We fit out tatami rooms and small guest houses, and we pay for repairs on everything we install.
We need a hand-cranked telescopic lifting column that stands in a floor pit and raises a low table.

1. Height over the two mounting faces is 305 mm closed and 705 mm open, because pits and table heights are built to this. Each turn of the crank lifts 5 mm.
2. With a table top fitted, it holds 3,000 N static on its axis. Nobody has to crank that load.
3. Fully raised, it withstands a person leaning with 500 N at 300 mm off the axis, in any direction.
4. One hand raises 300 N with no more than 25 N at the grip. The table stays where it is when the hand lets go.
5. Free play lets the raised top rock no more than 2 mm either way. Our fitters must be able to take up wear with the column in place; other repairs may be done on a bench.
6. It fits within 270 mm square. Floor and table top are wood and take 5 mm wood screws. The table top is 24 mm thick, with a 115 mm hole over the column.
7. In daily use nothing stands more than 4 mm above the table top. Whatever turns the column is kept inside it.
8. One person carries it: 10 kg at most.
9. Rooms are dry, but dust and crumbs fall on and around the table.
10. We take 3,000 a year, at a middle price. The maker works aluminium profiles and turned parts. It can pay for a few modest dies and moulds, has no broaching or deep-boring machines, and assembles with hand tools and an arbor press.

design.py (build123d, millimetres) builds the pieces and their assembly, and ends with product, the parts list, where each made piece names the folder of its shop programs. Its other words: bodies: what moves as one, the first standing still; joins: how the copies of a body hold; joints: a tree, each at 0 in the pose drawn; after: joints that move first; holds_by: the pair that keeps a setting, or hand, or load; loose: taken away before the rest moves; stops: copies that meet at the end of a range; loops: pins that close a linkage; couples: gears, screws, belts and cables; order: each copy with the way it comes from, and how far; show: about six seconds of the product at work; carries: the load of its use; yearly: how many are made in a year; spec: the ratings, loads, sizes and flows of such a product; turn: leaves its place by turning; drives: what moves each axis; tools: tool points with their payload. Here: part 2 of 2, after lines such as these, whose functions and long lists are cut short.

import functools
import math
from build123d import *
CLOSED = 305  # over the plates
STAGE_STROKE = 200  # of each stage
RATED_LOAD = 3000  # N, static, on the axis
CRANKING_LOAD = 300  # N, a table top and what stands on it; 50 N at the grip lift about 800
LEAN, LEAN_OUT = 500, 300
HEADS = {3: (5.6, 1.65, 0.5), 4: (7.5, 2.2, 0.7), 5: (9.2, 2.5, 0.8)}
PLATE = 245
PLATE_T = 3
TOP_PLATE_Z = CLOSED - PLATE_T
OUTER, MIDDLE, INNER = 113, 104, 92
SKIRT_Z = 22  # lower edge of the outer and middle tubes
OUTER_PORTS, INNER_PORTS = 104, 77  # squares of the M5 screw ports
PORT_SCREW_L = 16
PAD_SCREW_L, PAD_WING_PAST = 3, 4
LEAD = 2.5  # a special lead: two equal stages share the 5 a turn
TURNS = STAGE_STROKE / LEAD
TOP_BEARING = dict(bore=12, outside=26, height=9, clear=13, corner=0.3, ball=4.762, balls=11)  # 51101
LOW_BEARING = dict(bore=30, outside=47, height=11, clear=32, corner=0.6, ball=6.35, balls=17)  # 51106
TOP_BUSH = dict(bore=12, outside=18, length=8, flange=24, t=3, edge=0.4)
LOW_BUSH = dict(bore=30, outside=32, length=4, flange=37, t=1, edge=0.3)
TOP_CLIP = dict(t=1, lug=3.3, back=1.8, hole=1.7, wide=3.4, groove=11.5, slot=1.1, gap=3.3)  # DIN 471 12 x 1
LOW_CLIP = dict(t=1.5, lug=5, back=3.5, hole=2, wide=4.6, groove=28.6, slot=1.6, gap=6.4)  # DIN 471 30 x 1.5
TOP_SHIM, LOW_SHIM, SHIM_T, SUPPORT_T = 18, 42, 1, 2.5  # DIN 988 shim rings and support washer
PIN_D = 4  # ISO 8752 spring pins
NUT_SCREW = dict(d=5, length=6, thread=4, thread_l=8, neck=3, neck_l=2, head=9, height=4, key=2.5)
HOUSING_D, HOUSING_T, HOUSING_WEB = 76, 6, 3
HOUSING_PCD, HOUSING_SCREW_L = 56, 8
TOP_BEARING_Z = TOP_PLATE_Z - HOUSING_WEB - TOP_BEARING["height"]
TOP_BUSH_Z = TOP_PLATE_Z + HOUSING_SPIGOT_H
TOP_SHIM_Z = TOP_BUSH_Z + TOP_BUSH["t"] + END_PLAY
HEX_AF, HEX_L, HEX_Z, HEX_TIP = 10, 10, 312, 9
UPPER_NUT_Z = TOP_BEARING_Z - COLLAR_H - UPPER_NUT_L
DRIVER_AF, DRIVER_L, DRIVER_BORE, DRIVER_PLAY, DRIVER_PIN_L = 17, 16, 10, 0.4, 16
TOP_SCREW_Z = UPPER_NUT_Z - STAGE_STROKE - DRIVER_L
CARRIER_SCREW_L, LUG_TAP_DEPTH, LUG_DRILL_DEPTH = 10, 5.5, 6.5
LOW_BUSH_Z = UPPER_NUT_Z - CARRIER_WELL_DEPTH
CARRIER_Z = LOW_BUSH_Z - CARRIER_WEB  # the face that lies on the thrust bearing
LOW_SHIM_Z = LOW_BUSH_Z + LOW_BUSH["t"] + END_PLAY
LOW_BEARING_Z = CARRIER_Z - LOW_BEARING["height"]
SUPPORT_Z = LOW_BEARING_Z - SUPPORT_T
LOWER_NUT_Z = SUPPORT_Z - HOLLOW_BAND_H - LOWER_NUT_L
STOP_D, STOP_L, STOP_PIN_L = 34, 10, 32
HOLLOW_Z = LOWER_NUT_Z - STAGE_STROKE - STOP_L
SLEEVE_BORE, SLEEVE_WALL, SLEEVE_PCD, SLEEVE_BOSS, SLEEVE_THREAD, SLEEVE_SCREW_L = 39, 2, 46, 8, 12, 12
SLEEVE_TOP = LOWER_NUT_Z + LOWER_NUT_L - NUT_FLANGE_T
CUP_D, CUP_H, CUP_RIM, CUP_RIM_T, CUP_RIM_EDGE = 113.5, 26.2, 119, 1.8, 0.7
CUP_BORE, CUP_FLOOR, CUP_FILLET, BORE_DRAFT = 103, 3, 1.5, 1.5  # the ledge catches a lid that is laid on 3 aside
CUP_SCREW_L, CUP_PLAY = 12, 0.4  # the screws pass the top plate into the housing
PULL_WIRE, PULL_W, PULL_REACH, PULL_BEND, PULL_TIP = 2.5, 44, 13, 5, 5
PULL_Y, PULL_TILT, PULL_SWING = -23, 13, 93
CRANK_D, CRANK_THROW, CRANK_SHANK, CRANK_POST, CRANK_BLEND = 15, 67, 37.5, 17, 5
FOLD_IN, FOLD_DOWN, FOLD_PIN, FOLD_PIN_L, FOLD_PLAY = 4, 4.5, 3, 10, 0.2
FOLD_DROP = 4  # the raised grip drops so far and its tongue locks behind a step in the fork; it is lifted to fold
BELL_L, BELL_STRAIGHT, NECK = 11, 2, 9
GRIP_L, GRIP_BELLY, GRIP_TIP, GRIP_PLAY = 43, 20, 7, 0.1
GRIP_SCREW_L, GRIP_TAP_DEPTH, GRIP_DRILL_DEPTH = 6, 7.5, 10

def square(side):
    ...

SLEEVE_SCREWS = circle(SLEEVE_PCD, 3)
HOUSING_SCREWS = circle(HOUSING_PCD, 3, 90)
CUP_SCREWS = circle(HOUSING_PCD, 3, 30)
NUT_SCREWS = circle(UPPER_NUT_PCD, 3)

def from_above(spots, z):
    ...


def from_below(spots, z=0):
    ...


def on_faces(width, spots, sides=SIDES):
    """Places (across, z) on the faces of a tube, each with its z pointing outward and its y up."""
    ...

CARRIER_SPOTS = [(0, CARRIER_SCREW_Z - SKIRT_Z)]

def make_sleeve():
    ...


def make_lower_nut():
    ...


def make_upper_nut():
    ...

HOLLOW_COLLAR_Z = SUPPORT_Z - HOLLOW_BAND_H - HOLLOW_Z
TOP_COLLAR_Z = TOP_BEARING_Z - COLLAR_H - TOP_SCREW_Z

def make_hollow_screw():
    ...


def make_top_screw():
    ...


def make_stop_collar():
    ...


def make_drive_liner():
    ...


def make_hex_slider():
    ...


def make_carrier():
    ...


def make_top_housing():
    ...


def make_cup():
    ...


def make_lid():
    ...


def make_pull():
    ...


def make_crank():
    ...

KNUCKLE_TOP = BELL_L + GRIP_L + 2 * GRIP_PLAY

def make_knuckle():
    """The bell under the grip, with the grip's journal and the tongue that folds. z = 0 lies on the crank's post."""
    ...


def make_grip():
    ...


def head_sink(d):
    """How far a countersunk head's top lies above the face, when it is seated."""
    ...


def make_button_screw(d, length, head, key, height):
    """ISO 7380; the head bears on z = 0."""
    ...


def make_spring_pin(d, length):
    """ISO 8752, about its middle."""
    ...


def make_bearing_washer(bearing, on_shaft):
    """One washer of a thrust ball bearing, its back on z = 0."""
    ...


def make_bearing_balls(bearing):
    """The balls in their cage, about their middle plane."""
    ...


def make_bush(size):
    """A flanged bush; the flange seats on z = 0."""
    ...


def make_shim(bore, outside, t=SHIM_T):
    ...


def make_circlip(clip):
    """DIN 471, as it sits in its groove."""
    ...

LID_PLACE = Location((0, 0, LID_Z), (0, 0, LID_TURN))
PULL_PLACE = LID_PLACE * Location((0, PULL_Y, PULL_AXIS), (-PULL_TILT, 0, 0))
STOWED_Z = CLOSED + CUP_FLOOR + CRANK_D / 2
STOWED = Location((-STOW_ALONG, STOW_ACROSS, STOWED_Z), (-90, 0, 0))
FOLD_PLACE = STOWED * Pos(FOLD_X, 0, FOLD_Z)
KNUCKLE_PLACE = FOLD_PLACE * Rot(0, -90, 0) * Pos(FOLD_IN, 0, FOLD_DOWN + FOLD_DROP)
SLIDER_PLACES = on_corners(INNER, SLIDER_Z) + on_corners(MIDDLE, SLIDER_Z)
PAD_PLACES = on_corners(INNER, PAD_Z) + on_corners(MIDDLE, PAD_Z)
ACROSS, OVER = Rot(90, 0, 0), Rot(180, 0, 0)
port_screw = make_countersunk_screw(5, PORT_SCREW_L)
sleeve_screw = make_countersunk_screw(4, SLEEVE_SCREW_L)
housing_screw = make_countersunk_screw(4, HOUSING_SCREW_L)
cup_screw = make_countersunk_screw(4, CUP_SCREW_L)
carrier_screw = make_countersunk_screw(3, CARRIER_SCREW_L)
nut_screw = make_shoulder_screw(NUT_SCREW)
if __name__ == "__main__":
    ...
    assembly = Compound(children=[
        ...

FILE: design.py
        *[place * port_screw for place in from_below(square(INNER_PORTS)) + from_above(square(OUTER_PORTS), CLOSED)],  # Tube screw
        Pos(0, 0, PLATE_T) * make_sleeve(),  # Sleeve-1
        *[place * sleeve_screw for place in from_below(SLEEVE_SCREWS)],  # Sleeve screw
        Pos(0, 0, LOWER_NUT_Z) * make_lower_nut(),  # Lower nut-1
        Pos(0, 0, HOLLOW_Z) * make_hollow_screw(),  # Hollow screw-1
        Pos(0, 0, HOLLOW_Z) * make_drive_liner(),  # Drive liner-1
        Pos(0, 0, SUPPORT_Z) * make_shim(LOW_BEARING["bore"], LOW_SHIM, SUPPORT_T),  # Support washer-1
        Pos(0, 0, HOLLOW_Z) * make_stop_collar(),  # Stop collar-1
        Pos(0, 0, HOLLOW_Z + STOP_L / 2) * ACROSS * make_spring_pin(PIN_D, STOP_PIN_L),  # Collar pin-1
        Pos(0, 0, CARRIER_Z) * OVER * make_bearing_washer(LOW_BEARING, False),  # Lower bearing housing washer-1
        Pos(0, 0, LOW_BEARING_Z + LOW_BEARING["height"] / 2) * make_bearing_balls(LOW_BEARING),  # Lower bearing balls-1
        Pos(0, 0, LOW_BEARING_Z) * make_bearing_washer(LOW_BEARING, True),  # Lower bearing shaft washer-1
        Pos(0, 0, CARRIER_Z) * make_carrier(),  # Carrier-1
        *[Pos(0, 0, SKIRT_Z) * place * carrier_screw for place in on_faces(MIDDLE + 2 * head_sink(3), CARRIER_SPOTS)],  # Carrier screw
        Pos(0, 0, LOW_BUSH_Z) * make_bush(LOW_BUSH),  # Carrier bush-1
        Pos(0, 0, LOW_SHIM_Z) * make_shim(LOW_BEARING["bore"], LOW_SHIM),  # Lower shim-1
        Pos(0, 0, LOW_SHIM_Z + SHIM_T) * make_circlip(LOW_CLIP),  # Lower circlip-1
        Pos(0, 0, UPPER_NUT_Z) * make_upper_nut(),  # Upper nut-1
        *[place * nut_screw for place in from_above(SLEEVE_SCREWS, SLEEVE_TOP) + from_above(NUT_SCREWS, UPPER_NUT_Z)],  # Nut screw
        Pos(0, 0, TOP_SCREW_Z) * make_top_screw(),  # Top screw-1
        Pos(0, 0, TOP_SCREW_Z) * make_hex_slider(),  # Hex slider-1
        Pos(0, 0, TOP_SCREW_Z + DRIVER_L / 2) * ACROSS * make_spring_pin(PIN_D, DRIVER_PIN_L),  # Slider pin-1
        Pos(0, 0, TOP_PLATE_Z - HOUSING_WEB) * OVER * make_bearing_washer(TOP_BEARING, False),  # Top bearing housing washer-1
        Pos(0, 0, TOP_BEARING_Z + TOP_BEARING["height"] / 2) * make_bearing_balls(TOP_BEARING),  # Top bearing balls-1
        Pos(0, 0, TOP_BEARING_Z) * make_bearing_washer(TOP_BEARING, True),  # Top bearing shaft washer-1
        Pos(0, 0, TOP_PLATE_Z - HOUSING_T) * make_top_housing(),  # Top housing-1
        *[place * housing_screw for place in from_above(HOUSING_SCREWS, CLOSED)],  # Housing screw
        Pos(0, 0, TOP_BUSH_Z) * make_bush(TOP_BUSH),  # Top bush-1
        Pos(0, 0, TOP_SHIM_Z) * make_shim(TOP_BEARING["bore"], TOP_SHIM),  # Top shim-1
        Pos(0, 0, TOP_SHIM_Z + SHIM_T) * make_circlip(TOP_CLIP),  # Top circlip-1
        Pos(0, 0, CLOSED) * make_cup(),  # Cup-1
        *[place * cup_screw for place in from_above(CUP_SCREWS, CLOSED + CUP_FLOOR)],  # Cup screw
        LID_PLACE * make_lid(),  # Lid-1
        PULL_PLACE * make_pull(),  # Pull-1
        STOWED * make_crank(),  # Crank-1
        FOLD_PLACE * ACROSS * make_spring_pin(FOLD_PIN, FOLD_PIN_L),  # Fold pin-1
        KNUCKLE_PLACE * make_knuckle(),  # Knuckle-1
        KNUCKLE_PLACE * Pos(0, 0, BELL_L + GRIP_PLAY) * make_grip(),  # Grip-1
        KNUCKLE_PLACE * Pos(0, 0, KNUCKLE_TOP) * make_button_screw(3, GRIP_SCREW_L, 5.7, 2, 1.65),  # Grip screw-1
    ])


# ---------------------------------------------------------------- product
def copies(name, first, last):
    return [f"{name}-{k}" for k in range(first, last + 1)]


def made(folder, material, finish, **more):
    return {"folder": folder, "material": material, "finish": finish, **more}


def bought(name, material, finish, grams, **more):
    return {"bought": name, "material": material, "finish": finish, "grams": grams, **more}


def countersunk(d, length, grams):
    thread = {"male": True, "d": d, "pitch": HEADS[d][2], "from": [0, 0, -HEADS[d][1]], "to": [0, 0, -length]}
    return bought(f"countersunk screw DIN 965 M{d}x{length}, cross recess", "steel", "zinc steel", grams, threads=[thread])


def patch_screw(kind, d, length, finish, grams, top=0):
    thread = {"male": True, "d": d, "pitch": HEADS[d][2], "from": [0, 0, top], "to": [0, 0, top - length]}
    return bought(f"self-locking {kind} M{d}x{length} with nylon patch, DIN 267-28", finish, finish, grams, threads=[thread])


def shoulder_screw(size, grams):
    thread = {"male": True, "d": size["thread"], "pitch": HEADS[size["thread"]][2], "from": [0, 0, -size["neck_l"]], "to": [0, 0, -size["thread_l"]]}
    return bought(f"shoulder screw {size['d']} x {size['length']}, M{size['thread']}, 12.9", "alloy steel 12.9", "blackened steel", grams, threads=[thread])


def spring_pin(d, length, grams):
    return bought(f"slotted spring pin ISO 8752 {d} x {length}, heavy duty", "spring steel", "oiled spring steel", grams)


def thrust_bearing(name, sold_as, grams):
    return {f"{name} {part}": bought(sold_as, "bearing steel 100Cr6", "ground steel", g) for part, g in zip(BEARING_PARTS, grams)}


def put(names, way=None, travel=30, **more):
    step = {"put": [names] if isinstance(names, str) else names, **more}
    return {**step, "from": list(way), "travel": travel} if way else step


def direction(place, axis):
    return [round(v, 6) for v in getattr(Plane(place), axis + "_dir")]


def pairs_on_faces(name, first=1):
    """Two copies go onto each face of a tube."""
    return [put(copies(name, first + 2 * k, first + 2 * k + 1), way, 10) for k, way in enumerate(OUTWARD)]


def shimmed(guide, shim, place, peg):
    """A guide gets its shim, and its peg is pressed into the tube's corner. peg: 1 if it points outward, -1 if inward."""
    way = [peg * v for v in direction(place, "z")]
    return [{"group": f"shimmed {guide}", "steps": [put(guide), put(shim, way, 10)]}, put(f"@shimmed {guide}", [-v for v in way], 25)]


def sliders(first):
    return [step for k in range(first, first + 4) for step in shimmed(f"Guide slider-{k}", f"Guide shim-{k}", SLIDER_PLACES[k - 1], -1)]


def pads(first):
    return [step for k in range(first, first + 4) for step in shimmed(f"Guide pad-{k}", f"Guide shim-{k + 8}", PAD_PLACES[k - 1], 1)]


UP, DOWN, FRONT = (0, 0, 1), (0, 0, -1), (0, -1, 0)
OUTWARD = [FRONT, (1, 0, 0), (0, 1, 0), (-1, 0, 0)]
BEARING_PARTS = ("housing washer", "balls", "shaft washer")
LOW_BEARING_COPIES = [f"Lower bearing {part}-1" for part in BEARING_PARTS]
TOP_BEARING_COPIES = [f"Top bearing {part}-1" for part in BEARING_PARTS]
PLUG_AXIS, PLUG_AT = Vector(-1, 0, 1).normalized(), (0, (KNUCKLE_PLACE.position.Y - CRANK_THROW) / 2, STOWED_Z)
PLUG_LIFT = HEX_Z + CRANK_SHANK + CRANK_POST - STOWED_Z + KNUCKLE_PLACE.position.X
LID_OVER_AT, LID_OVER_AXIS = [-CUP_D * 3 / 8, CUP_D * 3 / 8, CLOSED + (CUP_H + PULL_WIRE / 3) / 2], list(Vector(-1, -1, 0).normalized())
LID_LIFT, CRANK_LIFT = 40, 110
LID_OFF = {"lid.slide": LID_LIFT, "lid.turn": 180}
TUBE_FINISH, PLATE_FINISH, CUP_FINISH = "#d4d6d8 anodised aluminium", "#c4c6c9 paint", "#c2c4c6 brushed nickel"

product = {
    "name": "Hand-cranked three-stage telescopic lifting column",
    "yearly": 3000,
    "pieces": {
        "Base plate": made("base_plate", "structural steel S355", PLATE_FINISH),
        "Top plate": made("top_plate", "structural steel S355", PLATE_FINISH),
        "Inner tube": made("inner_tube", "aluminium 6063-T6", TUBE_FINISH),
        "Middle tube": made("middle_tube", "aluminium 6063-T6", TUBE_FINISH),
        "Outer tube": made("outer_tube", "aluminium 6063-T6", TUBE_FINISH),
        "Nameplate": made("nameplate", "aluminium 5052-H32", "#141414 anodised aluminium"),
        "Guide slider": made("guide_slider", "acetal (POM)", "grey plastic"),
        "Guide pad": made("guide_pad", "acetal (POM)", "grey plastic"),
        "Sleeve": made("sleeve", "aluminium 6063-T6", "aluminium"),
        "Lower nut": made("lower_nut", "phosphor bronze", "bronze"),
        "Hollow screw": made("hollow_screw", "steel C45", "oiled steel"),
        "Drive liner": made("drive_liner", "aluminium 6063-T6", "anodised aluminium"),
        "Stop collar": made("stop_collar", "free-cutting steel 11SMnPb30", "oiled steel"),
        "Carrier": made("carrier", "aluminium A380", "cast aluminium"),
        "Upper nut": made("upper_nut", "phosphor bronze", "bronze"),
        "Top screw": made("top_screw", "steel C45", "oiled steel"),
        "Hex slider": made("hex_slider", "brass C360", "brass"),
        "Top housing": made("top_housing", "free-cutting steel 11SMnPb30", "zinc steel"),
        "Cup": made("cup", "zinc", CUP_FINISH),
        "Lid": made("lid", "zinc", CUP_FINISH),
        "Pull": made("pull", "stainless spring steel 301", "polished stainless steel", flexible=True),  # sprung open by 1.6 to go in
        "Crank": made("crank", "alloy steel 42CrMo4", "chrome"),
        "Knuckle": made("knuckle", "stainless steel 303", "polished stainless steel"),
        "Grip": made("grip", "brass C360", "chrome"),
        "Pad screw": patch_screw("set screw ISO 4026", 4, PAD_SCREW_L, "zinc steel", 0.2, top=PAD_SCREW_L),
        "Nut screw": shoulder_screw(NUT_SCREW, 3.4),
        "Grip screw": patch_screw("button head screw ISO 7380", 3, GRIP_SCREW_L, "stainless steel", 0.5),
        "Tube screw": countersunk(5, PORT_SCREW_L, 2.5),
        "Sleeve screw": countersunk(4, SLEEVE_SCREW_L, 1.2),
        "Housing screw": countersunk(4, HOUSING_SCREW_L, 0.9),
        "Cup screw": countersunk(4, CUP_SCREW_L, 1.2),
        "Carrier screw": countersunk(3, CARRIER_SCREW_L, 0.6),
        "Collar pin": spring_pin(PIN_D, STOP_PIN_L, 1.9),
        "Slider pin": spring_pin(PIN_D, DRIVER_PIN_L, 0.9),
        "Fold pin": spring_pin(FOLD_PIN, FOLD_PIN_L, 0.3),
        **thrust_bearing("Lower bearing", "thrust ball bearing 51106, 30 x 47 x 11", (25.5, 17.2, 26.2)),
        **thrust_bearing("Top bearing", "thrust ball bearing 51101, 12 x 26 x 9", (8.1, 5.5, 8.4)),
        "Carrier bush": bought("flanged plain bush 30 x 32 x 4, flange 37, plastic", "filled pa6 with solid lubricant", "dark grey plastic", 0.9),
        "Top bush": bought("flanged sintered bush 12 x 18 x 8, flange 24 x 3", "sintered bronze SINT-A50, oil-soaked", "bronze", 11.4),
        "Guide shim": bought("shim ring 6 x 12 x 0.5, steel, DIN 988", "steel strip, cold rolled", "steel", 0.33),
        "Support washer": bought("support washer 30 x 42 x 2.5, hardened, DIN 988", "spring steel", "ground steel", 13.3),
        "Lower shim": bought("shim ring 30 x 42 x 1, steel, DIN 988", "steel strip, cold rolled", "steel", 5.3),
        "Top shim": bought("shim ring 12 x 18 x 1, steel, DIN 988", "steel strip, cold rolled", "steel", 1.1),
        "Lower circlip": bought("shaft circlip DIN 471 30 x 1.5, groove 28.6 x 1.6", "spring steel", "blackened spring steel", 3.3),
        "Top circlip": bought("shaft circlip DIN 471 12 x 1, groove 11.5 x 1.1", "spring steel", "blackened spring steel", 0.5),
    },
    "bodies": {
        "base": ["Base plate-1"],
        "middle stage": ["Middle tube-1", "Carrier-1", "Carrier bush-1", "Upper nut-1", LOW_BEARING_COPIES[0], *copies("Carrier screw", 1, 4), *copies("Nut screw", 4, 6),
                         *copies("Guide slider", 5, 8), *copies("Guide pad", 1, 4), *copies("Guide shim", 5, 12), *copies("Pad screw", 1, 8)],
        "top stage": ["Outer tube-1", "Top plate-1", "Top housing-1", "Top bush-1", "Cup-1", TOP_BEARING_COPIES[0], *copies("Tube screw", 5, 8), *copies("Housing screw", 1, 3),
                      *copies("Cup screw", 1, 3), *copies("Guide pad", 5, 8), *copies("Guide shim", 13, 16), *copies("Pad screw", 9, 16)],
        "hollow screw": ["Hollow screw-1", "Drive liner-1", "Stop collar-1", "Collar pin-1", "Support washer-1", LOW_BEARING_COPIES[2], "Lower shim-1", "Lower circlip-1"],
        "top screw": ["Top screw-1", "Hex slider-1", "Slider pin-1", TOP_BEARING_COPIES[2], "Top shim-1", "Top circlip-1"],
        "lower balls": [LOW_BEARING_COPIES[1]],
        "top balls": [TOP_BEARING_COPIES[1]],
        "lid": ["Lid-1"],
        "pull": ["Pull-1"],
        "crank": ["Crank-1", "Fold pin-1"],
        "knuckle": ["Knuckle-1", "Grip screw-1"],
        "grip": ["Grip-1"],
    },
    "joins": [
        *[[slider, tube, "press"] for slider, tube in zip(copies("Guide slider", 1, 8), 4 * ["Inner tube-1"] + 4 * ["Middle tube-1"])],
        *[[pad, tube, "press"] for pad, tube in zip(copies("Guide pad", 1, 8), 4 * ["Middle tube-1"] + 4 * ["Outer tube-1"])],
        ["Collar pin-1", "Stop collar-1", "press"],
        ["Collar pin-1", "Hollow screw-1", "press"],
        ["Collar pin-1", "Drive liner-1", "press"],
        ["Slider pin-1", "Hex slider-1", "press"],
        ["Slider pin-1", "Top screw-1", "press"],
        ["Fold pin-1", "Crank-1", "press"],
        ["Carrier bush-1", "Carrier-1", "press"],
        ["Top bush-1", "Top housing-1", "press"],
        ["Lower circlip-1", "Hollow screw-1", "snap"],
        ["Top circlip-1", "Top screw-1", "snap"],
        ["Nameplate-1", "Inner tube-1", "glue"],
    ],
    "joints": [
        {"name": "lower lift", "type": "slide", "on": "base", "moves": "middle stage", "at": [0, 0, LOWER_NUT_Z], "axis": UP, "range": [0, STAGE_STROKE]},
        {"name": "upper lift", "type": "slide", "on": "middle stage", "moves": "top stage", "at": [0, 0, UPPER_NUT_Z], "axis": UP, "range": [0, STAGE_STROKE]},
        {"name": "hollow screw", "type": "screw", "pitch": LEAD, "on": "base", "moves": "hollow screw", "at": [0, 0, LOWER_NUT_Z], "axis": UP, "range": [0, 360 * TURNS]},
        {"name": "crank", "type": "screw", "pitch": LEAD, "on": "middle stage", "moves": "top screw", "at": [0, 0, UPPER_NUT_Z], "axis": UP, "range": [0, 360 * TURNS],
         "after": {"lid.slide": 0, "lid.turn": 180, "plug.slide": PLUG_LIFT, "plug.turn": 180, "fold.turn": 90, "fold.slide": FOLD_DROP}},  # the threads lock themselves: lead angles of 3.1 and 1.6 degrees
        {"name": "lower balls", "type": "hinge", "on": "middle stage", "moves": "lower balls", "at": [0, 0, CARRIER_Z], "axis": UP},
        {"name": "top balls", "type": "hinge", "on": "top stage", "moves": "top balls", "at": [0, 0, TOP_BEARING_Z], "axis": UP},
        {"name": "lid", "type": "turn-slide", "on": "top stage", "moves": "lid", "at": LID_OVER_AT, "axis": UP, "about": LID_OVER_AXIS,
         "range": {"slide": [0, LID_LIFT], "turn": [0, 180]}, "after": {"lid.slide": LID_LIFT}, "loose": True},
        {"name": "pull", "type": "hinge", "on": "lid", "moves": "pull", "at": list(PULL_PLACE.position), "axis": [-v for v in direction(PULL_PLACE, "x")], "range": [0, PULL_SWING], "holds_by": "hand"},
        {"name": "plug", "type": "turn-slide", "on": "top screw", "moves": "knuckle", "at": list(PLUG_AT), "axis": UP, "about": list(PLUG_AXIS),
         "range": {"slide": [0, CRANK_LIFT], "turn": [0, 180]}, "after": {**LID_OFF, "plug.slide": CRANK_LIFT}, "loose": True},
        {"name": "fold", "type": "turn-slide", "on": "knuckle", "moves": "crank", "at": list(FOLD_PLACE.position), "axis": direction(KNUCKLE_PLACE, "z"), "about": [-v for v in direction(FOLD_PLACE, "y")],
         "range": {"slide": [0, FOLD_DROP], "turn": [0, 90]}, "after": {**LID_OFF, "plug.slide": CRANK_LIFT}},  # the crank's pin turns and runs in the knuckle's slot
        {"name": "grip", "type": "hinge", "on": "knuckle", "moves": "grip", "at": list(KNUCKLE_PLACE.position), "axis": direction(KNUCKLE_PLACE, "z")},
    ],
    "couples": [
        {"follows": "hollow screw", "drive": "crank", "ratio": 1, "between": ["Drive liner-1", "Hex slider-1"]},
    ],
    "loops": [  # each stage rides on its screw's thrust bearing
        {"between": ["middle stage", "hollow screw"], "at": [0, 0, LOW_BUSH_Z], "axis": UP},
        {"between": ["top stage", "top screw"], "at": [0, 0, TOP_BUSH_Z], "axis": UP},
    ],
    "stops": [
        {"joint": "pull", "at": 0, "between": ["Pull-1", "Lid-1"]},
        {"joint": "pull", "at": PULL_SWING, "between": ["Pull-1", "Lid-1"]},
        {"joint": "fold.turn", "at": 90, "between": ["Knuckle-1", "Crank-1"]},
        {"joint": "fold.slide", "at": 0, "between": ["Knuckle-1", "Fold pin-1"]},
        {"joint": "fold.slide", "at": FOLD_DROP, "between": ["Knuckle-1", "Fold pin-1"]},
        {"joint": "hollow screw", "at": 0, "between": ["Hollow screw-1", "Lower nut-1"]},
        {"joint": "hollow screw", "at": 360 * TURNS, "between": ["Stop collar-1", "Lower nut-1"]},
        {"joint": "crank", "at": 0, "between": ["Top screw-1", "Upper nut-1"]},
        {"joint": "crank", "at": 360 * TURNS, "between": ["Hex slider-1", "Upper nut-1"]},
    ],
    "order": [
        {"group": "lower screw", "steps": [
            put("Hollow screw-1"),
            put("Lower nut-1", DOWN, HOLLOW_COLLAR_Z + 5, lead=LEAD, at=[0, 0, 0]),
            put("Drive liner-1", UP, 270),
            put("Stop collar-1", DOWN),
            put("Collar pin-1", FRONT, 45)]},
        {"group": "carrier", "steps": [put("Carrier-1"), put("Carrier bush-1", UP, 50)]},
        {"group": "upper screw", "steps": [
            put("Top screw-1"),
            put("Upper nut-1", DOWN, TOP_COLLAR_Z + 5, lead=LEAD, at=[0, 0, 0]),
            put("Hex slider-1", DOWN),
            put("Slider pin-1", FRONT)]},
        {"group": "screw unit", "steps": [
            put("Sleeve-1"),
            put("@lower screw", UP, 240),
            put(copies("Nut screw", 1, 3), UP, 50),  # the nuts' screws go in with thread locker
            put("Support washer-1", UP),
            put(LOW_BEARING_COPIES, UP),
            put("@carrier", UP),
            put("Lower shim-1", UP, 50),
            put("Lower circlip-1", UP, 50),
            put("@upper screw", UP, 260),
            put(copies("Nut screw", 4, 6), UP, 70)]},
        {"group": "middle tube", "steps": [put("Middle tube-1"), *pads(1), *sliders(5)]},
        {"group": "outer tube", "steps": [put("Outer tube-1"), *pads(5)]},
        {"group": "top plate", "steps": [put("Top housing-1"), put("Top bush-1", UP), put("Top plate-1", UP), put(copies("Housing screw", 1, 3), UP)]},
        {"group": "crank", "steps": [
            put("Knuckle-1"),
            put("Grip-1", direction(KNUCKLE_PLACE, "z"), 50),
            put("Grip screw-1", direction(KNUCKLE_PLACE, "z"), 15),
            put("Crank-1", FRONT, 50),
            put("Fold pin-1", UP)]},
        {"group": "lid", "steps": [put("Lid-1"), put("Pull-1", UP, 15)]},
        put("Inner tube-1"),
        *sliders(1),
        put("@middle tube", DOWN, 310),
        *pairs_on_faces("Pad screw"),  # each is turned in until its wing just drags
        put("@screw unit", UP, 310),
        *[put(f"Carrier screw-{1 + k}", way, 15) for k, way in enumerate(OUTWARD)],
        put("@outer tube", DOWN, 310),
        *pairs_on_faces("Pad screw", 9),
        put("Base plate-1", DOWN),
        put(copies("Tube screw", 1, 4) + copies("Sleeve screw", 1, 3), DOWN),  # the screws of both plates go in with thread locker
        put(TOP_BEARING_COPIES, UP, 40),
        put("@top plate", UP, 40),
        put(copies("Tube screw", 5, 8), UP, 40),
        put("Top shim-1", UP),
        put("Top circlip-1", UP),
        put("Cup-1", UP),
        put(copies("Cup screw", 1, 3), UP, 40),
        put("@crank", UP),
        put("@lid", UP),
        put("Nameplate-1", FRONT, 90),
    ],
    "show": [
        {"move": {"pull": 80}, "seconds": 0.3},
        {"move": {"lid.slide": LID_LIFT}, "seconds": 0.3},
        {"move": {"lid.turn": 180, "pull": 0}, "seconds": 0.5},
        {"move": {"lid.slide": 0, "plug.slide": CRANK_LIFT}, "seconds": 0.4},
        {"move": {"plug.turn": 180, "fold.turn": 90}, "seconds": 0.7},
        {"move": {"plug.slide": PLUG_LIFT, "fold.slide": FOLD_DROP}, "seconds": 0.4},
        {"move": {"crank": 360 * TURNS}, "seconds": 5, "steady": True},
    ],
    "drives": [],  # no motor, controller or supply: a hand turns the crank
    "tools": [{"on": "Top plate-1", "at": [0, 0, CLOSED], "payload_kg": 300}],  # held, not cranked; it bears through a table top
    "carries": [{"on": ["Top plate-1"], "newtons": RATED_LOAD}],
    "spec": {
        "size": [PLATE, PLATE, CLOSED + CUP_H],
        "grams": 8800,  # the pieces' sum
        "loads": [{"on": "Top plate-1", "newtons": LEAN, "way": DOWN, "at": [LEAN_OUT, 0, CLOSED]}],  # through a table top
        "work": [{"drive": "crank", "by": "hand", "out": "upper lift", "travel": STAGE_STROKE, "newtons": CRANKING_LOAD}],  # 1.2 N m, 18 N at the grip
    },
}
